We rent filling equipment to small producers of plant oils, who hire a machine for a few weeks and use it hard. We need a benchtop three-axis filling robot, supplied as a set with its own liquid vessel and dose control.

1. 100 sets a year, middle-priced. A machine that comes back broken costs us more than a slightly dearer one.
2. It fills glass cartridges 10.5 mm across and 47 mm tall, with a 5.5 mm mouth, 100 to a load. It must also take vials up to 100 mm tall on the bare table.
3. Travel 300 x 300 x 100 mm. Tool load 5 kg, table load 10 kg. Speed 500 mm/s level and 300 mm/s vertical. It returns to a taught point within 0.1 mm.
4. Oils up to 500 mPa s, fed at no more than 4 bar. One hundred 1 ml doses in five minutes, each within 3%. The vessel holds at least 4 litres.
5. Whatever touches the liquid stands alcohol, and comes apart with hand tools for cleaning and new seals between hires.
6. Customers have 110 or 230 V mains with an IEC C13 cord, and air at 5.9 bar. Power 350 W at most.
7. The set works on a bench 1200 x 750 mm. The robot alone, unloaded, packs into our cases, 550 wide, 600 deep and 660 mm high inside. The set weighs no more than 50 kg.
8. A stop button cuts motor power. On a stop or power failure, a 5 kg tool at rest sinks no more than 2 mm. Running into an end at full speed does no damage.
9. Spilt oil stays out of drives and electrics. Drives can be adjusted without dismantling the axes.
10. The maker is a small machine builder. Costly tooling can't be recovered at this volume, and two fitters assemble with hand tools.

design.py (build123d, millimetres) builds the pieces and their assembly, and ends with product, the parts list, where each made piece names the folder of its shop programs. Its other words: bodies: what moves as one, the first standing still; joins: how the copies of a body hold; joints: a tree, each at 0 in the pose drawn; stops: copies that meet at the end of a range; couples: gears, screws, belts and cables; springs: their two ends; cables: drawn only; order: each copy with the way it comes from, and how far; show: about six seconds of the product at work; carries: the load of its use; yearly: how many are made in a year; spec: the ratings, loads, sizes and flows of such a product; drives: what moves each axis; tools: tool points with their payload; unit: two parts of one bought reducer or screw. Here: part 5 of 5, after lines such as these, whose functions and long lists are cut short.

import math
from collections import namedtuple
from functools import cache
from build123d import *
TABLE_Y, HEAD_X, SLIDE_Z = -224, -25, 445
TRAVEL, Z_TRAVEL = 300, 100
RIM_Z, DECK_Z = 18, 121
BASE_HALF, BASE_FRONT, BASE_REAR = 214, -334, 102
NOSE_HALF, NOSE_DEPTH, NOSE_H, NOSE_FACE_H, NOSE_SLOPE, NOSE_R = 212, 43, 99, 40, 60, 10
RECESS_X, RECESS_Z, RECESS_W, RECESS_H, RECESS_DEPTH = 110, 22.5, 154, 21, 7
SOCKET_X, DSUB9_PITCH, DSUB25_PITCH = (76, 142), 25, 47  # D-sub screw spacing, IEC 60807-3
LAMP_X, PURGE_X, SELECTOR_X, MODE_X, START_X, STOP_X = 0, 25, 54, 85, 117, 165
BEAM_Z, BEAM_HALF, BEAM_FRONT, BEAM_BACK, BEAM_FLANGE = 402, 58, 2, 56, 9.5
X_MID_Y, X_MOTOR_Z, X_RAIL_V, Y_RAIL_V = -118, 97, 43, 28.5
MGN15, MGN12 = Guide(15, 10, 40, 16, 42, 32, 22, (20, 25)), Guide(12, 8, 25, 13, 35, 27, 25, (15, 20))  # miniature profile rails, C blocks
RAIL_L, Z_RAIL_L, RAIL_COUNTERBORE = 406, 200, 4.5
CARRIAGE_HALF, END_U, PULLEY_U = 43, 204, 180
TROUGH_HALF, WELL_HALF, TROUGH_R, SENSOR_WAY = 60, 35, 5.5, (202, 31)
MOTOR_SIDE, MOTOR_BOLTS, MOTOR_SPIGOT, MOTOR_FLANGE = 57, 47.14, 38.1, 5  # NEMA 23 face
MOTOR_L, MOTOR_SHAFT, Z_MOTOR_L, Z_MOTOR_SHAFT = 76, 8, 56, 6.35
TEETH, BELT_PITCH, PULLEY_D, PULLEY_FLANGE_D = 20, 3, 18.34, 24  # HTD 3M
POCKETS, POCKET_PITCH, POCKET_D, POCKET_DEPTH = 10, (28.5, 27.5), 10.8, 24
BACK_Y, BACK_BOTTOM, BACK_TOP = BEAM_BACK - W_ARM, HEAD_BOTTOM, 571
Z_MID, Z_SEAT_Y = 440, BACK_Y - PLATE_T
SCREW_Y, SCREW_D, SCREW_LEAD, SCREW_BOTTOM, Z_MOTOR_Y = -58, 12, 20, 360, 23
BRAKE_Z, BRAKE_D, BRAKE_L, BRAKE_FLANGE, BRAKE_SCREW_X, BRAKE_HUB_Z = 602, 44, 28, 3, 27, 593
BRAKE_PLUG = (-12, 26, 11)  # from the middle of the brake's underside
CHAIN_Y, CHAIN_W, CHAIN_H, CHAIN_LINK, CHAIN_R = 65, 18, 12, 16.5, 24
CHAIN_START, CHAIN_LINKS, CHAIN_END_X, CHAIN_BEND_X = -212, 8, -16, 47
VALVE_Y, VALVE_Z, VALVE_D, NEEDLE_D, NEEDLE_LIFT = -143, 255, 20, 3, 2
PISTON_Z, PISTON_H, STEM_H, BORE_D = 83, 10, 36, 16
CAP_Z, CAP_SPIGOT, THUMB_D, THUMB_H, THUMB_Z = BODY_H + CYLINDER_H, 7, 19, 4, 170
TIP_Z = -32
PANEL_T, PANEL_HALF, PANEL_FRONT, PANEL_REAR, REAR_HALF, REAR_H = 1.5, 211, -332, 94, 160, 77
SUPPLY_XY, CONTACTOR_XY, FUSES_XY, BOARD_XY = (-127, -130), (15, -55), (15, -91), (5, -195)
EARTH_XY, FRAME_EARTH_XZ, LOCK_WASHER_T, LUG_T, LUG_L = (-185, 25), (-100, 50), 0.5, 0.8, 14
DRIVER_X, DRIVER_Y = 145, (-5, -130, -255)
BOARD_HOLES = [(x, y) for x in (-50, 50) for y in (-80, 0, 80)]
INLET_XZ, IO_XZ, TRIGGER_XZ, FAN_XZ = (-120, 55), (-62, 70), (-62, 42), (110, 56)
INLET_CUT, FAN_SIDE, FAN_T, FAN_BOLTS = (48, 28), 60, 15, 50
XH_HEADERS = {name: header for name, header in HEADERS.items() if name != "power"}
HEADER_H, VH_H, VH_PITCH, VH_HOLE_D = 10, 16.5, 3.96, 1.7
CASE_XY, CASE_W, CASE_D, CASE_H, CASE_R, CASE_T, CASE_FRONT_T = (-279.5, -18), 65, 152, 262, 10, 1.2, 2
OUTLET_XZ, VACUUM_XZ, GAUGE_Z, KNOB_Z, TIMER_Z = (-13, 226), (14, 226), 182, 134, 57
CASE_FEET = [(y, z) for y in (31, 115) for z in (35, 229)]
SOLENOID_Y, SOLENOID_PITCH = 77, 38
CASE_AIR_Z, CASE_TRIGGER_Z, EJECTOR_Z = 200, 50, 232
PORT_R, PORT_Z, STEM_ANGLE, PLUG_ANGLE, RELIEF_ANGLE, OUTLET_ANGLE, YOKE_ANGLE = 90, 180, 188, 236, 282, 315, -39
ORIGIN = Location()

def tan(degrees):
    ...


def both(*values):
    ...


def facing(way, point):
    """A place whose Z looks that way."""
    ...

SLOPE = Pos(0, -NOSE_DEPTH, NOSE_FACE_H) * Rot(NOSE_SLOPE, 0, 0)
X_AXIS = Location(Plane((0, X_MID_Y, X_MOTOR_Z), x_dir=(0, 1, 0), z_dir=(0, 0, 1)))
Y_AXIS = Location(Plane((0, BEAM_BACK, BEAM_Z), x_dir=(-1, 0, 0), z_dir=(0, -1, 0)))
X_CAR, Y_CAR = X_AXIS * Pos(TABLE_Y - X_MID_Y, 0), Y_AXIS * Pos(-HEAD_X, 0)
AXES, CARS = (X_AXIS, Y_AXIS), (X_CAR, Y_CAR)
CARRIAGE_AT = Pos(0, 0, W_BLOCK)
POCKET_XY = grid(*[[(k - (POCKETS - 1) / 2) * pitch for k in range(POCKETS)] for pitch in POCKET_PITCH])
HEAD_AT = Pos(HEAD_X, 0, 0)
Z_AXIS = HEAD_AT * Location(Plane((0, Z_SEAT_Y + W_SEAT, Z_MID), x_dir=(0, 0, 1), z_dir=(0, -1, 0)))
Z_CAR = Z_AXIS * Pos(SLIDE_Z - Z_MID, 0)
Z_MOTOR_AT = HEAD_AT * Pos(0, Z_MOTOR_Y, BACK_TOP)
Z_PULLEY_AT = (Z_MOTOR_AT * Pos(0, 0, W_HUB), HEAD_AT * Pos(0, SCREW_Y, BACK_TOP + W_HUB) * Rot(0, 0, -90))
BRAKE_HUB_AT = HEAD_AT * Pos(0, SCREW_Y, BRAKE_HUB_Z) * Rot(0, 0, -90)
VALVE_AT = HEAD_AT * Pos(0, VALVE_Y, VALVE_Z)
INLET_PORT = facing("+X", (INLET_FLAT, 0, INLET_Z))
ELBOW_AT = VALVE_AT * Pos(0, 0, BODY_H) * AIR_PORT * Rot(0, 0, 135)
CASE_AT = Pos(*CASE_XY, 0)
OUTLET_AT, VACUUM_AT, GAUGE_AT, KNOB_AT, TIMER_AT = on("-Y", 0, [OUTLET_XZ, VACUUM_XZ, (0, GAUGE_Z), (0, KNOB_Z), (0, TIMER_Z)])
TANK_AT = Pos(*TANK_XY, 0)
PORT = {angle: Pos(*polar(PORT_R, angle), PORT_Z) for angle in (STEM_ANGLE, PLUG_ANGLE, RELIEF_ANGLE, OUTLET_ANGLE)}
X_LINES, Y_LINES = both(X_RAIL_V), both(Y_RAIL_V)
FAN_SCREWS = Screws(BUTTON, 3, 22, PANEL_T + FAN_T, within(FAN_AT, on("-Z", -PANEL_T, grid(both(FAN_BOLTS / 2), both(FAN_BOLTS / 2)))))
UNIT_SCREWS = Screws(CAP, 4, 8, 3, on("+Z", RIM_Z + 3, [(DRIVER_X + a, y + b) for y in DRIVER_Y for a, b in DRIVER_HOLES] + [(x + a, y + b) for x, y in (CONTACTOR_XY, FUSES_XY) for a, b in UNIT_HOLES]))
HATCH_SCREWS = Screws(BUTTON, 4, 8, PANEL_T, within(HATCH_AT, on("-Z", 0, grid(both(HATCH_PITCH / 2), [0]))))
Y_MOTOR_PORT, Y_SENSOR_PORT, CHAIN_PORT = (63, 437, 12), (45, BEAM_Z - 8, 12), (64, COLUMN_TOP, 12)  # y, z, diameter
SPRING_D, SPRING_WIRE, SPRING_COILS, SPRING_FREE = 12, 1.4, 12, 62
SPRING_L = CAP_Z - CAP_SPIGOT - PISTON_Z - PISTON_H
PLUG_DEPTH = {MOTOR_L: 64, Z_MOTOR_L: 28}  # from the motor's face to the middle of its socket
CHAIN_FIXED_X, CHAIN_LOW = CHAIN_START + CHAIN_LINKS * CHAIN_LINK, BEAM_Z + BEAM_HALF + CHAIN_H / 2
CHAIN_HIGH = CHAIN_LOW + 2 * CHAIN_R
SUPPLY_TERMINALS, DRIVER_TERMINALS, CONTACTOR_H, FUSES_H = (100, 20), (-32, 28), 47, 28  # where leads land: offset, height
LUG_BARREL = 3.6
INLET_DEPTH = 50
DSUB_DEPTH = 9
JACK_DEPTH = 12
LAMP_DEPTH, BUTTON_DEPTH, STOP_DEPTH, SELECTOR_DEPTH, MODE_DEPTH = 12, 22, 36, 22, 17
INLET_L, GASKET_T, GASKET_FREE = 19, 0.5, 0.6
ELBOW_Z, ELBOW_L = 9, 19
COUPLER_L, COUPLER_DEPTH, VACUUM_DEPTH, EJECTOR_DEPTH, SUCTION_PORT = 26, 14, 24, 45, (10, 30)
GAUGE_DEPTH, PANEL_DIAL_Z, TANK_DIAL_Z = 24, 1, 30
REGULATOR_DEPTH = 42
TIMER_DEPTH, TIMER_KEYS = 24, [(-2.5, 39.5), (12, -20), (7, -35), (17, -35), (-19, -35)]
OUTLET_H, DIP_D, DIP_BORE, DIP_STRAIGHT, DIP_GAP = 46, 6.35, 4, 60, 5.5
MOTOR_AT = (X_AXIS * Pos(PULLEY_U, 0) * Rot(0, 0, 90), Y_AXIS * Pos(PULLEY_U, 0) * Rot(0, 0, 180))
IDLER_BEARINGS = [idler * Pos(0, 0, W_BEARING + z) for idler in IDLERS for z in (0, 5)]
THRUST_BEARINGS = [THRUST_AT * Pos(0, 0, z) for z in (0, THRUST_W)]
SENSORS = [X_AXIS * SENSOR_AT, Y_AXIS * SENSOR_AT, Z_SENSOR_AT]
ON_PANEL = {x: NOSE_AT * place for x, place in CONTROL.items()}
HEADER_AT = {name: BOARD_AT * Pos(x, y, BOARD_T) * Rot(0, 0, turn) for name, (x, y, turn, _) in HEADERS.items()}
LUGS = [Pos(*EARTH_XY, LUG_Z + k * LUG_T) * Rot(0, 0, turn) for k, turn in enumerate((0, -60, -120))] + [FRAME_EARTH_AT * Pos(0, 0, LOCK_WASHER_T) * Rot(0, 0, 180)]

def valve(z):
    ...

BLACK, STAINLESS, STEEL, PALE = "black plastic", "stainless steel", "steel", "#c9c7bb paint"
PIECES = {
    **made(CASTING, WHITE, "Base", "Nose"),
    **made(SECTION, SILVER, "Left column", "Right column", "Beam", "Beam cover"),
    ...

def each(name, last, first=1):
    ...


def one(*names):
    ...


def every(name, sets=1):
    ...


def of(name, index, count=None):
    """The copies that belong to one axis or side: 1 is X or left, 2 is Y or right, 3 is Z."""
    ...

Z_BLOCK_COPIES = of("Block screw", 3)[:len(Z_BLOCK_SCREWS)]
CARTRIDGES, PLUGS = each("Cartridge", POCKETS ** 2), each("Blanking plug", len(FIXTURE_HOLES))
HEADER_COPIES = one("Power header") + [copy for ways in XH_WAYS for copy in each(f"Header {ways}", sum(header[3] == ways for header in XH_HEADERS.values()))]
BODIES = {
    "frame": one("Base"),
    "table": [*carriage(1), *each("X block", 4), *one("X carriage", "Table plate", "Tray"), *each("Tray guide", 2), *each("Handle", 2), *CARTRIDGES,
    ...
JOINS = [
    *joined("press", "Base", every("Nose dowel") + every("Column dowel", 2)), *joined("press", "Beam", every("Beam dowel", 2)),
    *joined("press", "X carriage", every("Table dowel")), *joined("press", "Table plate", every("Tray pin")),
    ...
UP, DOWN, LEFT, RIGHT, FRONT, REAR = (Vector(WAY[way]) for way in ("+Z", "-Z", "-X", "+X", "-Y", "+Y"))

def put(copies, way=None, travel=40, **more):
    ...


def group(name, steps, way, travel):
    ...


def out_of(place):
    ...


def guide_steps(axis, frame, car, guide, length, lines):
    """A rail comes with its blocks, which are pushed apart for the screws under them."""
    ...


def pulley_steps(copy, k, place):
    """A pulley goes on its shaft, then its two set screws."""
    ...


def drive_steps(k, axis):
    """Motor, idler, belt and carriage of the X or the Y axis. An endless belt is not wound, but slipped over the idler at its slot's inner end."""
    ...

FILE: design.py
def end_steps(k, block, screws, way, home_buffers, far_buffers):
    """The two ends of a belt axis with their buffers; the motor's end has the home sensor."""
    out, along = out_of(AXES[k - 1]), AXES[k - 1].x_axis.direction
    home = [put(f"{block}-1"), put(home_buffers, -along), put(f"Home sensor-{k}", -along), put(of("Sensor screw", k), -along)]
    return [*group(f"{block} with sensor", home, out, 70), *group(f"{block} with buffer", [put(f"{block}-2"), put(far_buffers, along)], out, 70), put(every(screws, 2), way)]


PANEL_OUT = out_of(SLOPE)

NOSE_STEPS = [
    put("Nose-1"), put("Power lamp-1", PANEL_OUT), put(one("Purge switch", "Purge cap"), PANEL_OUT), put("Program selector-1", PANEL_OUT),
    put(one("Mode switch", "Mode rocker"), PANEL_OUT), put(one("Start switch", "Start cap"), PANEL_OUT), put(one("Stop switch", "Stop mushroom", "Stop collar"), PANEL_OUT, 50),
    put(each("Button nut", 2), -PANEL_OUT), put("Panel nut-1", -PANEL_OUT), put("Lamp nut-1", -PANEL_OUT),
    put(one("Pendant socket", "Pendant insert"), FRONT), put(one("Serial socket", "Serial insert"), FRONT), put(each("Jack post", 4), FRONT)]
ELECTRICS_STEPS = [
    put("Bottom panel-1"), put(each("Unit nut", len(UNIT_SCREWS)), DOWN), put(each("Hatch nut", len(HATCH_SCREWS)), UP), put(each("Standoff", len(BOARD_HOLES)), DOWN),
    put("Mains inlet-1", REAR, 70), put(one("IO socket", "IO insert"), REAR), put(each("Jack post", 6, 5), REAR), put(each("IO nut", 2), FRONT), put("Jack-1", REAR), put("Jack nut-1", FRONT),
    put("Fan-1", FRONT), put(every("Fan screw"), REAR), put(each("Fan nut", len(FAN_SCREWS)), FRONT), put("Earth screw-1", DOWN),
    *[put(copy, UP) for copy in ("Earth lock washer-1", "Earth nut-1", *each("Earth lug", 3), "Earth lock washer-2", "Earth nut-2")],
    put("Power supply-1", UP), put(every("Supply screw"), DOWN), put(each("Stepper driver", 3), UP), put(one("Contactor", "Fuse block"), UP), put(every("Unit screw"), UP, 60),
    *group("board", [put("Motion board-1"), put(HEADER_COPIES, UP)], UP, 40), put(every("Board screw"), UP)]
BEAM_STEPS = [
    put("Beam-1"), put(of("Beam dowel", 1), LEFT), put(of("Beam dowel", 2), RIGHT), *guide_steps("Y", Y_AXIS, Y_CAR, MGN12, RAIL_L, Y_LINES),
    *drive_steps(2, "Y"), *end_steps(2, "Y end block", "Y end screw", REAR, ["Buffer-3"], ["Buffer-4"]), put("Beam cover-1", FRONT), put(every("Beam cover screw", 2), FRONT),
    put("Y motor cover-1", REAR, 100), put(every("Motor cover screw"), REAR, 100), put("Drag chain-1", UP), put(every("Chain screw"), UP)]
BEARING_STEPS = [
    put("Bearing block-1"), *[put([f"Thrust inner ring-{n}", f"Thrust outer ring-{n}"], DOWN) for n in (2, 1)], put("Bearing retainer-1", DOWN), put(every("Retainer screw"), DOWN),
    put("Buffer-5", DOWN), put("Home sensor-3", DOWN), put(of("Sensor screw", 3), DOWN)]
SCREW_STEPS = [
    put(one("Ball screw", "Ball nut")), put("Nut housing-1", DOWN, 110), put(every("Ball nut screw"), UP), *group("bearing block", BEARING_STEPS, UP, 70),
    put("Screw spacer-1", UP), put("Screw lock nut-1", UP), *pulley_steps("Screw pulley-1", 4, Z_PULLEY_AT[1]),
    *pulley_steps("Brake hub-1", 5, BRAKE_HUB_AT)]
Z_MOTOR_STEPS = [put(one("Z motor", "Z rotor")), *pulley_steps("Z pulley-1", 3, Z_PULLEY_AT[0]), put("Z motor plate-1", UP), put(of("Motor screw", 3), DOWN, 80)]
# The Z belt is hooked round the motor's pulley and slides down over the brake's hub and the screw's pulley, which has no flanges
HEAD_STEPS = [
    *group("back plate", [put("Z back plate-1"), put(every("Bearing block dowel"), FRONT)], FRONT, 40), put(every("Back plate screw"), FRONT),
    *guide_steps("Z", Z_AXIS, Z_CAR, MGN15, Z_RAIL_L, [0]), *group("Z stop", [put("Z stop-1"), put("Buffer-6", UP)], FRONT, 40), put(every("Z stop screw"), FRONT),
    *group("slide", [put("Z slide-1"), put("Stop pin-1", REAR), put(every("Z foot dowel"), DOWN)], FRONT, 40), put(Z_BLOCK_COPIES, FRONT), put("Home flag-3", FRONT), put(of("Flag screw", 3), FRONT),
    *group("ball screw", SCREW_STEPS, FRONT, 70), put(every("Bearing block screw"), REAR), put(every("Housing screw"), FRONT),
    *group("chain bracket", [put("Chain bracket-1"), put(each("Bracket nut", 2), DOWN), put("Chain end-1", UP), put(every("Chain end screw"), UP)], REAR, 100), put(every("Bracket screw"), REAR),
    *group("Z motor", Z_MOTOR_STEPS, UP, 100), put(every("Motor plate screw"), UP), put("Z belt-1", in_place="wound"),
    put(each("Brake spacer", 2), UP), put("Z brake-1", UP), put(every("Brake screw"), UP, 60),
    *group("Z foot", [put("Z foot-1"), put(every("Tool plate dowel"), FRONT)], DOWN, 20), put(every("Z foot screw"), DOWN, 30),
    *group("head cover", [put("Head cover-1"), put("Head lid-1", UP, 150)], UP, 310), put(of("Head cover screw", 1), LEFT), put(of("Head cover screw", 2), RIGHT)]
CYLINDER_STEPS = [put("Air cylinder-1"), put("Rod seal-1", DOWN), put("Rod bush-1", DOWN)]
SEAT_STEPS = [put("Seat nut-1"), put("Valve seat-1", UP), put("Seat seal-1", UP), put("Luer adapter-1", DOWN)]
NEEDLE_STEPS = [put("Piston-1"), put("Piston seal-1", UP, 50), put("Needle-1", DOWN)]
VALVE_STEPS = [
    put("Valve body-1"), *group("seat", SEAT_STEPS, DOWN, 40), put("Needle seal-1", UP, 60), put("Packing-1", UP, 60), put("Gland-1", UP, 60),
    *group("clamp", [put("Valve clamp-1"), put("Clamp dowel-1", REAR)], UP, 70), put("Clamp screw-1", FRONT), *group("cylinder", CYLINDER_STEPS, UP, 30), *group("needle", NEEDLE_STEPS, UP, 160),
    put("Valve spring-1", UP, 60), put("Cylinder cap-1", UP), put("Stroke screw-1", UP), put("Thumb nut-1", UP), put("Thumb nut-2", UP),
    put("Inlet gasket-1", RIGHT), put("Inlet fitting-1", RIGHT), put("Elbow gasket-1", FRONT), put("Air elbow-1", FRONT), put("Tip-1", DOWN, 20)]
TOOL_STEPS = [
    put("Tool plate-1", FRONT), put(every("Tool plate screw"), FRONT), put("Tool bar-1", FRONT), put(every("Bar screw"), FRONT),
    put("Tool holder-1", RIGHT, 90), put("Holder screw-1", UP), *group("valve", VALVE_STEPS, FRONT, 40), put("Shank screw-1", DOWN, 30)]
TABLE_STEPS = [put("Table plate-1"), put(every("Tray pin"), UP), put(each("Tray guide", 2), UP), put(every("Guide screw"), UP)]
TRAY_STEPS = [put("Tray-1"), put("Handle-1", LEFT), put("Handle-2", RIGHT), put(of("Handle screw", 1, 2), LEFT), put(of("Handle screw", 2, 2), RIGHT), put(CARTRIDGES, UP, 60)]
BACK_STEPS = [put("Case back-1"), put("Case nut-1", DOWN), put(each("Case nut", 3, 2), LEFT), put("Air coupler-2", REAR), put("Coupler nut-2", FRONT),
              put("Jack-2", REAR), put("Jack nut-2", FRONT), put("Ejector-1", FRONT), put("Ejector nut-1", REAR)]
CONTROLLER_STEPS = [
    put("Case sleeve-1"), put("Case front-1", FRONT), put(each("Case foot", len(CASE_FEET)), LEFT), put("Air coupler-1", FRONT), put("Coupler nut-1", REAR),
    put("Vacuum valve-1", FRONT), put("Jack nut-3", REAR), put(one("Panel gauge", "Dial", "Pointer"), FRONT), put("Dose regulator-1", REAR, 160), put("Panel nut-2", FRONT),
    put("Regulator knob-1", FRONT), put([*one("Timer", "Timer display"), *each("Timer key", len(TIMER_KEYS))], FRONT), put("Solenoid valve-1", REAR, 120), put(every("Solenoid screw"), RIGHT),
    *group("case back", BACK_STEPS, REAR, 40), put("Case screw-1", UP), put(each("Case screw", 3, 2), RIGHT)]
TANK_STEPS = [
    put(one("Tank", "Tank foot ring", "Lid seal", "Tank lid", "Yoke", "Lid screw", "Dip tube")), put("Port plug-1", UP), put("Relief valve-1", UP),
    put(one("Air cock", "Cock lever"), UP), put("Nipple-1", UP), put("Tee-1", UP), put(["Tank gauge-1", "Dial-2", "Pointer-2"], FRONT, 20), put("Nipple-2", UP),
    *[put([f"Filter-{k}", f"Filter drain-{k}"], UP) for k in (1, 2)], put("Filter clamp-1", FRONT), put("Brass nipple-1", UP), put(one("Tank regulator", "Regulator bonnet", "Regulator cap"), UP), put("Air plug-1", UP)]
# Dowels and clinch nuts follow right after their piece, since its shop presses them in before the fitters start. The base stands on a frame until gantry and head are wired; the electrics are plugged up beside it, on their leads' slack, and go in last
ORDER = [
    put("Base-1"), put(every("Nose dowel"), FRONT), put(of("Column dowel", 1), LEFT), put(of("Column dowel", 2), RIGHT), put(["Deck grommet-1", *PLUGS], UP), put("Duct sleeve-1", LEFT),
    *guide_steps("X", X_AXIS, X_CAR, MGN15, RAIL_L, X_LINES), *drive_steps(1, "X"), put(every("X tension screw"), REAR, 55),
    *end_steps(1, "X cover end", "X end screw", UP, ["Buffer-1", "Buffer-7"], ["Buffer-2", "Buffer-8"]), put("X cover-1", UP), put(every("X cover screw", 2), UP),
    *group("nose", NOSE_STEPS, FRONT, 40), put(every("Nose screw"), REAR), *[put(copy, REAR) for copy in ("Earth lock washer-3", "Earth lug-4", "Frame earth screw-1")],
    put("Left column-1", LEFT), put(of("Column screw", 1), LEFT), put(each("Column grommet", 2), RIGHT), *group("beam", BEAM_STEPS, RIGHT, 40), put(of("Beam screw", 1), LEFT),
    put("Right column-1", RIGHT), put(of("Column screw", 2) + of("Beam screw", 2), RIGHT), put("Y tension screw-1", RIGHT, 60), *HEAD_STEPS, *TOOL_STEPS,
    *group("electrics", ELECTRICS_STEPS, DOWN, 100), put(every("Panel screw"), DOWN), put("Hatch-1", DOWN), put(every("Hatch screw"), DOWN), put(each("Foot", 4), DOWN), put(every("Foot screw"), DOWN),
    *group("table", TABLE_STEPS, UP, 30), put(every("Table screw"), UP), {"group": "tray", "steps": TRAY_STEPS}, put("@tray", path=[list(UP * 16), list(FRONT * 300)]),
    *group("dose controller", CONTROLLER_STEPS, LEFT, 100), *group("tank", TANK_STEPS, RIGHT, 100)]

# ---------------------------------------------------------------- cables and tubes

BEND = 3.5  # a lead's bend radius, in diameters
SHEATH, GREY_SHEATH = "black rubber", "grey plastic"


def run(body, d, corners, frame=ORIGIN):
    """The points of a lead that goes straight from corner to corner and round each of them."""
    points = [(frame * Pos(corner)).position for corner in corners]
    ways = [(b - a).normalized() for a, b in zip(points, points[1:])]
    path = [(points[0], ways[0])]
    for corner, before, after in zip(points[1:], ways, ways[1:]):
        setback = BEND * d * tan(before.get_angle(after) / 2)
        path += [(corner - before * setback, before), (corner + after * setback, after)]
    path.append((points[-1], ways[-1]))
    kept = [spot for spot, following in zip(path, path[1:]) if (following[0] - spot[0]).dot(spot[1]) > 0.5] + path[-1:]
    return [[body, [round(c, 2) for c in point], [round(c, 4) for c in way]] for point, way in kept]


def cable(d, finish, through):
    return {"d": d, "finish": finish, "through": through}


def lead(d, corners, finish=GREY_SHEATH, frame=ORIGIN):
    return cable(d, finish, run("frame", d, corners, frame))


def pair(corners, apart=(0.8, 0, 0), frame=ORIGIN):
    """Both leads of a small part, side by side."""
    return [lead(HOOK_UP, corners, colour, frame * Pos(Vector(apart) * side)) for side, colour in ((-1, "red plastic"), (1, "black plastic"))]


def rise(terminal, z):
    return [terminal, (*terminal[:2], z)]


def drop(terminal, z):
    return rise(terminal, z)[::-1]


def hop(start, z, end, *by):
    return [*rise(start, z), *[(*xy, z) for xy in by], *drop(end, z)]


def plug(name, shift=0):
    return tuple((HEADER_AT[name] * Pos(shift, 0, HEADER_H if name in XH_HEADERS else VH_H)).position)


def supply_terminal(x):
    return SUPPLY_XY[0] + x, SUPPLY_XY[1] + SUPPLY_TERMINALS[0], RIM_Z + SUPPLY_TERMINALS[1]


def driver_terminal(k, y):
    return DRIVER_X + DRIVER_TERMINALS[0], DRIVER_Y[k] + y, RIM_Z + DRIVER_TERMINALS[1]


def relay_terminal(x, y):
    return CONTACTOR_XY[0] + x, CONTACTOR_XY[1] + y, RIM_Z + CONTACTOR_H


def fuse_terminal(x):
    return FUSES_XY[0] + x, FUSES_XY[1], RIM_Z + FUSES_H


def inlet_tab(x, reach):
    return [(INLET_XZ[0] + x, PANEL_REAR - INLET_DEPTH - y, MAINS_Z) for y in (0, reach)]


def lug_barrel(k, reach):
    return [tuple((LUGS[k] * Pos(LUG_L + x, 0, LUG_BARREL / 2)).position) for x in (0, reach)]


def service_loop(terminal, aside, high, low):
    """Slack laid back over the board, so that the bottom panel can be lowered and put down beside the base."""
    x, y, _ = terminal
    return [(x + aside, y - 12, high), (x + aside, y + LOOP_L, high), (x + aside, y + LOOP_L, low), *drop(terminal, low)]


def control_leads(x, depth, terminal, shift=0, aside=0):
    back, turn = (tuple((ON_PANEL[x] * Pos(0, shift, -z)).position) for z in (depth, 52))
    return pair([back, turn, *service_loop(terminal, aside, turn[2], 48)])


def socket_lead(x, by, terminal):
    back = (x, BASE_FRONT - NOSE_DEPTH + RECESS_DEPTH + DSUB_DEPTH, RIM_Z + RECESS_Z)
    return lead(SIGNAL, [back, (x, BASE_FRONT + 14, back[2] + 2), by, *service_loop(terminal, 0, 80, 50)])


def up_the_column(start, z, y, duct, lane, top):
    """From a terminal across the base, through the duct, and up the left column's middle void."""
    return [*rise(start, z), (max(start[0], 60) + 5, y, z), (-150, y, z), (-176, *duct), (lane[0], *duct), (lane[0], duct[0], 110), (*lane, 200), (*lane, top)]


def along_the_chain(d, finish, before, lane, after):
    """Out along the beam, round the chain's bend, and back to the head."""
    out = run("frame", d, [*before, (CHAIN_FIXED_X, lane, CHAIN_LOW)]) if before else [["frame", [CHAIN_FIXED_X, lane, CHAIN_LOW], [1, 0, 0]]]
    bend = [["head", [CHAIN_BEND_X, lane, CHAIN_LOW], [1, 0, 0]], ["head", [CHAIN_BEND_X + CHAIN_R, lane, CHAIN_LOW + CHAIN_R], [0, 0, 1]]]
    return cable(d, finish, out + bend + run("head", d, [(CHAIN_BEND_X - HEAD_X, lane, CHAIN_HIGH), *after], HEAD_AT))


def through_the_chain(d, start, z, y, duct, lane, in_head):
    return along_the_chain(d, SHEATH, up_the_column(start, z, y, duct, (COLUMN_LANE, lane), CHAIN_LOW), lane, in_head)


MOTOR_LEAD, PAIR, SIGNAL, WIRE, SENSOR_LEAD, HOOK_UP, COLUMN_LANE = 4.2, 4, 3, 2.5, 2, 1.3, -236
MAINS_Z, LOOP_L = INLET_XZ[1] - 7, 80
PANEL_DEPTHS = {LAMP_X: LAMP_DEPTH, PURGE_X: BUTTON_DEPTH, SELECTOR_X: SELECTOR_DEPTH, MODE_X: MODE_DEPTH, START_X: BUTTON_DEPTH}
X_SENSOR_PLUG, Y_SENSOR_PLUG = (tuple((sensor * Pos(x, 3, 2)).position) for sensor, x in zip(SENSORS, (5, -5)))
SENSOR_WAY_XY = (-SENSOR_WAY[1], X_MID_Y + SENSOR_WAY[0])
X_SOCKET = (0, X_MID_Y + PULLEY_U - MOTOR_SIDE / 2 - 9, X_MOTOR_Z - PLUG_DEPTH[MOTOR_L])
Y_SOCKET = (-PULLEY_U, BEAM_BACK + PLUG_DEPTH[MOTOR_L] - 7, BEAM_Z + MOTOR_SIDE / 2 + 4.5)
Z_SOCKET = (-10, Z_MOTOR_Y + MOTOR_SIDE / 2 + 4.5, BACK_TOP - PLUG_DEPTH[Z_MOTOR_L] + 1)
BRAKE_SOCKET = (BRAKE_PLUG[0], SCREW_Y + BRAKE_PLUG[1], BRAKE_Z + BRAKE_PLUG[2])
AIR_IN = ELBOW_AT * facing("+X", (ELBOW_L, 0, ELBOW_Z))
FLUID_IN = VALVE_AT * INLET_PORT * Pos(0, 0, INLET_L)
AIR_OUT, FLUID_OUT = CASE_AT * OUTLET_AT * Pos(0, 0, COUPLER_L), TANK_AT * PORT[OUTLET_ANGLE] * Pos(0, 0, OUTLET_H)


def end(body, place, sign):
    return [body, list(place.position), list(out_of(place) * sign)]


CABLES = [
    # Mains: double-insulated cores, tied together and kept 10 below the 24 V leads; earth goes to the stud, and from there to supply and frame
    *[lead(WIRE, [*inlet_tab(x, 24), *drop(supply_terminal(x - 27), MAINS_Z)], colour) for x, colour in ((-8, "brown plastic"), (2, "blue plastic"))],
    *[lead(WIRE, corners, "green plastic") for corners in (
        [*inlet_tab(-18, 16), *lug_barrel(0, 14)[::-1]],
        [*lug_barrel(1, 8), (-172, -6, MAINS_Z), *drop(supply_terminal(-45), MAINS_Z)],
        [*lug_barrel(2, 5), (-194, -20, 36), (-192, -255, 36), (-165, -318, FRAME_EARTH_XZ[1]), *lug_barrel(3, 20)[::-1]])],
    # 24 V: every branch leaves the fuse block
    lead(SIGNAL, hop(supply_terminal(28), 60, fuse_terminal(-21)), "red plastic"), lead(SIGNAL, hop(supply_terminal(38), 64, fuse_terminal(-15)), "black plastic"),
    lead(SIGNAL, hop(fuse_terminal(-8), 57, plug("power")), "red plastic"),
    *[lead(SIGNAL, hop(fuse_terminal(x), 81, relay_terminal(x - 6, -10)), colour) for x, colour in ((6, "red plastic"), (12, "black plastic"))],
    *pair([*rise(fuse_terminal(17), 53), (58, FUSES_XY[1], 53), (58, -20, 42), (FAN_XZ[0] - 28, 55, 42), (FAN_XZ[0] - 28, PANEL_REAR - PANEL_T - FAN_T, 42)]),
    *[lead(PAIR, hop(relay_terminal(18, 10 - 10 * k), 81, driver_terminal(k, 36)), "red plastic") for k in range(3)],
    *pair(hop(plug("coil"), 77, relay_terminal(-18, -8))),
    # Signals
    *[lead(SIGNAL, hop(plug(f"{axis} drive"), 60, driver_terminal(k, -24))) for k, axis in enumerate("XYZ")],
    lead(PAIR, [*rise(plug("I/O"), IO_XZ[1]), (IO_XZ[0], -100, IO_XZ[1]), (IO_XZ[0], PANEL_REAR - DSUB_DEPTH, IO_XZ[1])]),
    lead(SIGNAL, [*rise(plug("dose"), 55), (-56, -185, 55), (-56, 20, 55), (TRIGGER_XZ[0], 55, TRIGGER_XZ[1]), (TRIGGER_XZ[0], PANEL_REAR - JACK_DEPTH, TRIGGER_XZ[1])]),
    *[wire for shift in both(2.5) for wire in control_leads(STOP_X, STOP_DEPTH, plug("stop", shift), shift, 14 + shift)],
    *[wire for k, (x, depth) in enumerate(PANEL_DEPTHS.items()) for wire in control_leads(x, depth, plug("panel", 8 * k - 16))],
    socket_lead(SOCKET_X[0], (40, -312, 52), plug("pendant")), socket_lead(SOCKET_X[1], (85, -314, 56), plug("serial")),
    # X and Y motors and sensors
    lead(MOTOR_LEAD, [*rise(driver_terminal(0, 14), 66), (50, -4, 62), (0, -4, X_SOCKET[2]), X_SOCKET], SHEATH),
    lead(SENSOR_LEAD, [X_SENSOR_PLUG, (*SENSOR_WAY_XY, 112), (*SENSOR_WAY_XY, 70), (-40, 20, 60), (-40, -25, 60), (-30, -85, 70), *drop(plug("X home"), 70)], SHEATH),
    lead(MOTOR_LEAD, [*up_the_column(driver_terminal(1, 14), 74, 0, (53, 67), (-231.5, Y_MOTOR_PORT[0]), Y_MOTOR_PORT[1]), (Y_SOCKET[0], *Y_MOTOR_PORT[:2]), Y_SOCKET], SHEATH),
    lead(SENSOR_LEAD, [*up_the_column(plug("Y home"), 72, -16, (45, 67), (-233, Y_SENSOR_PORT[0]), Y_SENSOR_PORT[1]), (Y_SENSOR_PLUG[0], *Y_SENSOR_PORT[:2]), Y_SENSOR_PLUG], SHEATH),
    *[along_the_chain(CHAIN_H, BLACK, [], y, [(CHAIN_END_X, y, CHAIN_HIGH)])
      for y in (CHAIN_Y + side for side in both((CHAIN_W - CHAIN_H) / 2))],
    # Z motor, brake and sensor, tied to the chain at both its ends
    through_the_chain(MOTOR_LEAD, driver_terminal(2, 14), 66, 6, (53, 58.5), 68, [(-38, 68, CHAIN_HIGH), (-38, 96, CHAIN_HIGH), (-38, 96, Z_SOCKET[2]), (-38, *Z_SOCKET[1:]), Z_SOCKET]),
    through_the_chain(WIRE, plug("brake"), 75, -8, (47, 57), 64, [(-30, 64, CHAIN_HIGH), (-30, 64, BRAKE_SOCKET[2]), BRAKE_SOCKET]),
    through_the_chain(SENSOR_LEAD, plug("Z home"), 69, -12, (44, 61), 61, [(-31, 61, CHAIN_HIGH), (-35, 20, 533), (-35, -20, 533), (-33, -40.5, 535)]),
    # Dose controller
    lead(PAIR, [(TRIGGER_XZ[0], PANEL_REAR + 8, TRIGGER_XZ[1]), (TRIGGER_XZ[0], 175, TRIGGER_XZ[1]), (CASE_XY[0], 175, CASE_TRIGGER_Z), (CASE_XY[0], CASE_XY[1] + CASE_D + 8, CASE_TRIGGER_Z)], SHEATH),
    *[lead(HOOK_UP, [(x, CASE_D - JACK_DEPTH, CASE_TRIGGER_Z), (x, TIMER_DEPTH, CASE_TRIGGER_Z)], colour, CASE_AT) for x, colour in ((-2, "red plastic"), (0, "white plastic"), (2, "black plastic"))],
    *pair([(12, TIMER_DEPTH, 72), *drop((22, SOLENOID_Y, KNOB_Z - 42), 72)], frame=CASE_AT),
    # Air: coupling to regulator; regulator to solenoid and gauge; solenoid to outlet; regulator to vacuum valve to ejector; exhaust to ejector
    *[lead(4, corners, "blue plastic", CASE_AT) for corners in (
        [(0, CASE_D - COUPLER_DEPTH, CASE_AIR_Z), (0, 105, CASE_AIR_Z), (-9, 105, KNOB_Z), (-9, REGULATOR_DEPTH, KNOB_Z)],
        [(-2, REGULATOR_DEPTH, KNOB_Z - 8), (-2, SOLENOID_Y, KNOB_Z - 8), (13.3, SOLENOID_Y, KNOB_Z - 8)],
        [*rise((0, 39, KNOB_Z + 16), GAUGE_Z), (0, GAUGE_DEPTH, GAUGE_Z)],
        [*rise((22, 65, KNOB_Z + 12), 215), (OUTLET_XZ[0], 45, OUTLET_XZ[1]), (OUTLET_XZ[0], COUPLER_DEPTH, OUTLET_XZ[1])],
        [(6, REGULATOR_DEPTH, KNOB_Z + 8), *rise((6, 58, KNOB_Z + 8), 190), (VACUUM_XZ[0], 44, VACUUM_XZ[1]), (VACUUM_XZ[0], VACUUM_DEPTH, VACUUM_XZ[1])],
        [*rise((VACUUM_XZ[0], VACUUM_DEPTH - 5, VACUUM_XZ[1] + 4), 250), (0, 80, EJECTOR_Z), (0, CASE_D - EJECTOR_DEPTH, EJECTOR_Z)],
        [*rise((22, 90, KNOB_Z + 12), 175), *rise((26, CASE_D - SUCTION_PORT[1], 205), EJECTOR_Z), (SUCTION_PORT[0], CASE_D - SUCTION_PORT[1], EJECTOR_Z)])],
    # Air to the valve, and product from the tank; shop air plugs on to the controller's rear coupling and the tank's stem
    cable(6, "#dfe6d8 plastic", [end("frame", AIR_OUT, 1), ["frame", [-315, -195, 194], [0.2, -1, 0.1]], ["slide", [-135, -195, 383], [1, 0.35, 0]], end("slide", AIR_IN, -1)]),
    cable(6.35, "#eef1f4 plastic", [end("slide", FLUID_IN, 1), ["slide", [146, -143, 256], [1, 0, 0]], ["frame", [584, -52, 413], [0, 1, 0]], end("frame", FLUID_OUT, -1)]),
]

# ---------------------------------------------------------------- product


def hinge(name, on_body, place):
    return {"name": name, "type": "hinge", "on": on_body, "moves": name, "at": list(place.position), "axis": list(out_of(place))}


def slide(name, on_body, moves, place, way, ends):
    return {"name": name, "type": "slide", "on": on_body, "moves": moves, "at": list(place.position), "axis": list(way), "range": list(ends)}


def travel(middle, pose, length):
    return [middle - pose - length / 2, middle - pose + length / 2]


X_RANGE, Y_RANGE, Z_RANGE = travel(X_MID_Y, TABLE_Y, TRAVEL), travel(0, HEAD_X, TRAVEL), travel(Z_MID, SLIDE_Z, Z_TRAVEL)
BELT_FEED = TEETH * BELT_PITCH
X_TORQUE, Z_TORQUE, AIR_BAR, SHEAR_MODULUS = 1.5, 0.9, 5.9, 69000
SPRING_RATE = SHEAR_MODULUS * SPRING_WIRE ** 4 / (8 * (SPRING_D - SPRING_WIRE) ** 3 * SPRING_COILS)
BELT_PULL = 2000 * math.pi * X_TORQUE / BELT_FEED
SCREW_PULL = 0.9 * 2000 * math.pi * Z_TORQUE / SCREW_LEAD
NEEDLE_PULL = AIR_BAR / 10 * math.pi * (BORE_D ** 2 - NEEDLE_D ** 2) / 4 - SPRING_RATE * (SPRING_FREE - SPRING_L + NEEDLE_LIFT)
TIP_AT = valve(TIP_Z)
DIP = -8


def fill(column, row, seconds):
    """Go to a cartridge, dip, dose and lift."""
    x, y = POCKET_XY[column * POCKETS + row]
    return [{"move": {"X": VALVE_Y - TABLE_Y - y, "Y": x - HEAD_X, "Z": 0}, "seconds": seconds}, {"move": {"Z": DIP}, "seconds": 0.15},
            {"move": {"needle": NEEDLE_LIFT}, "seconds": 0.15}, {"move": {"needle": 0}, "seconds": 0.1}, {"move": {"Z": 0}, "seconds": 0.15}]


product = {
    "name": "Benchtop three-axis filling robot with needle valve, dose controller and pressure tank",
    "yearly": 100,
    "pieces": PIECES,
    "bodies": BODIES,
    "joins": JOINS,
    # X and Y end 3 mm short of a buffer and Z 2, which can then give 5 before anything else meets. Over a tray the board's lower limit keeps the tip's hub above the work: the low end of Z is for the bare table.
    "joints": [
        slide("X", "frame", "table", X_CAR * CARRIAGE_AT, REAR, X_RANGE), slide("Y", "frame", "head", Y_CAR * CARRIAGE_AT, RIGHT, Y_RANGE),
        slide("Z", "head", "slide", Z_CAR * CARRIAGE_AT, UP, Z_RANGE), slide("needle", "slide", "needle", valve(PISTON_Z), UP, (0, NEEDLE_LIFT)),
        hinge("X rotor", "frame", MOTOR_AT[0]), hinge("X idler", "frame", IDLER_BEARINGS[1]), hinge("Y rotor", "frame", MOTOR_AT[1]), hinge("Y idler", "frame", IDLER_BEARINGS[3]),
        hinge("Z screw", "head", THRUST_BEARINGS[1]), hinge("Z rotor", "head", Z_MOTOR_AT)],
    "stops": [{"joint": "needle", "at": 0, "between": ["Needle-1", "Valve seat-1"]}, {"joint": "needle", "at": NEEDLE_LIFT, "between": ["Piston-1", "Stroke screw-1"]}],
    "couples": [
        {"follows": "X rotor", "drive": "X", "ratio": -360 / BELT_FEED, "between": ["Pulley-1", "Belt anchor-1"], "belt": "Belt-1"},
        {"follows": "Y rotor", "drive": "Y", "ratio": 360 / BELT_FEED, "between": ["Pulley-2", "Belt anchor-2"], "belt": "Belt-2"},
        {"follows": "X idler", "drive": "X rotor", "between": ["Idler-1", "Pulley-1"], "belt": "Belt-1"},
        {"follows": "Y idler", "drive": "Y rotor", "between": ["Idler-2", "Pulley-2"], "belt": "Belt-2"},
        {"follows": "Z screw", "drive": "Z", "ratio": -360 / SCREW_LEAD, "between": ["Ball screw-1", "Ball nut-1"], "unit": True},
        {"follows": "Z rotor", "drive": "Z screw", "between": ["Z pulley-1", "Screw pulley-1"], "belt": "Z belt-1"}],
    # A stepper's peak is its holding torque; six tenths of that are left at working speed
    "drives": [
        *[{"joint": axis, "by": [f"Motor-{k}", f"Rotor-{k}"], "rated": round(0.6 * BELT_PULL), "peak": round(BELT_PULL), "speed": 500} for k, axis in enumerate("XY", 1)],
        {"joint": "Z", "by": ["Z motor-1", "Z rotor-1"], "rated": round(0.6 * SCREW_PULL), "peak": round(SCREW_PULL), "speed": 300, "brake": True},
        {"joint": "needle", "by": ["Air cylinder-1", "Piston-1"], "rated": round(NEEDLE_PULL), "peak": round(NEEDLE_PULL), "speed": 100}],
    "tools": [{"on": "Tip-1", "at": list(TIP_AT.position), "payload_kg": 5}],
    "springs": [{"copy": "Valve spring-1", "from": ["needle", list(valve(PISTON_Z + PISTON_H).position)], "to": ["slide", list(valve(CAP_Z - CAP_SPIGOT).position)]}],
    "carries": [{"on": ["Tray-1"], "newtons": 100}],
    # Rails
    #   Mains 110 or 230 V, 4 A fuse and switch in the inlet -> supply (L, N). PE -> earth stud in the bottom panel -> supply, and -> base casting,
    #   to which nose, columns and beam are screwed on faces that are left bare.
    #   24 V, 14.6 A from the supply -> fuse block, by 1.5 mm2 cores. From there 1 A fuse -> fan (0.1 A), by 0.25 mm2; 3 A fuse -> motion board (1.5 A), by 0.5 mm2;
    #   10 A fuse -> the contactor's two 30 A poles, by 1.5 mm2.
    #   24 V motor rail, 9 A peak, from the contactor -> three drivers (set to 3 A, good for 5.6), by 1 mm2 pairs.
    #   5 V and 3.3 V, 0.2 A, from the regulators on the motion board -> processor, memory, serial ports, pendant, step outputs.
    # Loads and inputs
    #   X motor (3 A): driver 1, lead under the deck. Y motor (3 A): driver 2, lead up the left column.
    #   Z motor (3 A): driver 3, lead up the left column and through the drag chain. No encoders: the axes run open loop.
    #   Z brake (0.17 A): "brake" output, fed behind the stop button and cut by the board when the 24 V fails and whenever the machine waits for its next tray; lead beside the Z motor's.
    #   Home sensors: "X home", "Y home", "Z home" inputs; leads through the deck, the column and the drag chain.
    #   Stop button: one NC contact feeds the contactor's coil ("coil" output), the brake and the dose output; the other is read by the board.
    #   Start, purge, mode, program selector, lamp: "panel" header. Pendant, RS-232 and I/O sockets: their own headers; I/O runs on the user's 24 V.
    #   Every motor, the brake and each sensor is plugged at its own end too, so that gantry and head come off without their leads.
    #   Dose controller (timer 3 W, solenoid 3 W): 24 V and trigger from the "dose" header, through the M8 sockets and their lead.
    "cables": CABLES,
    "order": ORDER,
    "show": [{"move": {"Z": Z_RANGE[1]}, "seconds": 0.3}, *fill(0, 9, 0.5), *fill(1, 9, 0.2), *fill(2, 9, 0.2), *fill(9, 0, 0.9),
             {"move": {"Z": Z_RANGE[1]}, "seconds": 0.3}, {"move": {"X": X_RANGE[0], "Y": Y_RANGE[0]}, "seconds": 1}, {"move": {"X": 0, "Y": 0, "Z": 0}, "seconds": 0.6}],
    "spec": {"grams": 41000, "volts": 230, "watts": 350,
             "flows": [{"of": "oil", "bar": 4, "in": list((FLUID_IN * Pos(0, 0, -1)).position), "out": list(valve(TIP_Z + 1).position),
                        "open": {"needle": NEEDLE_LIFT}, "shut": {"needle": 0}, "bore": 0.8}]},
}
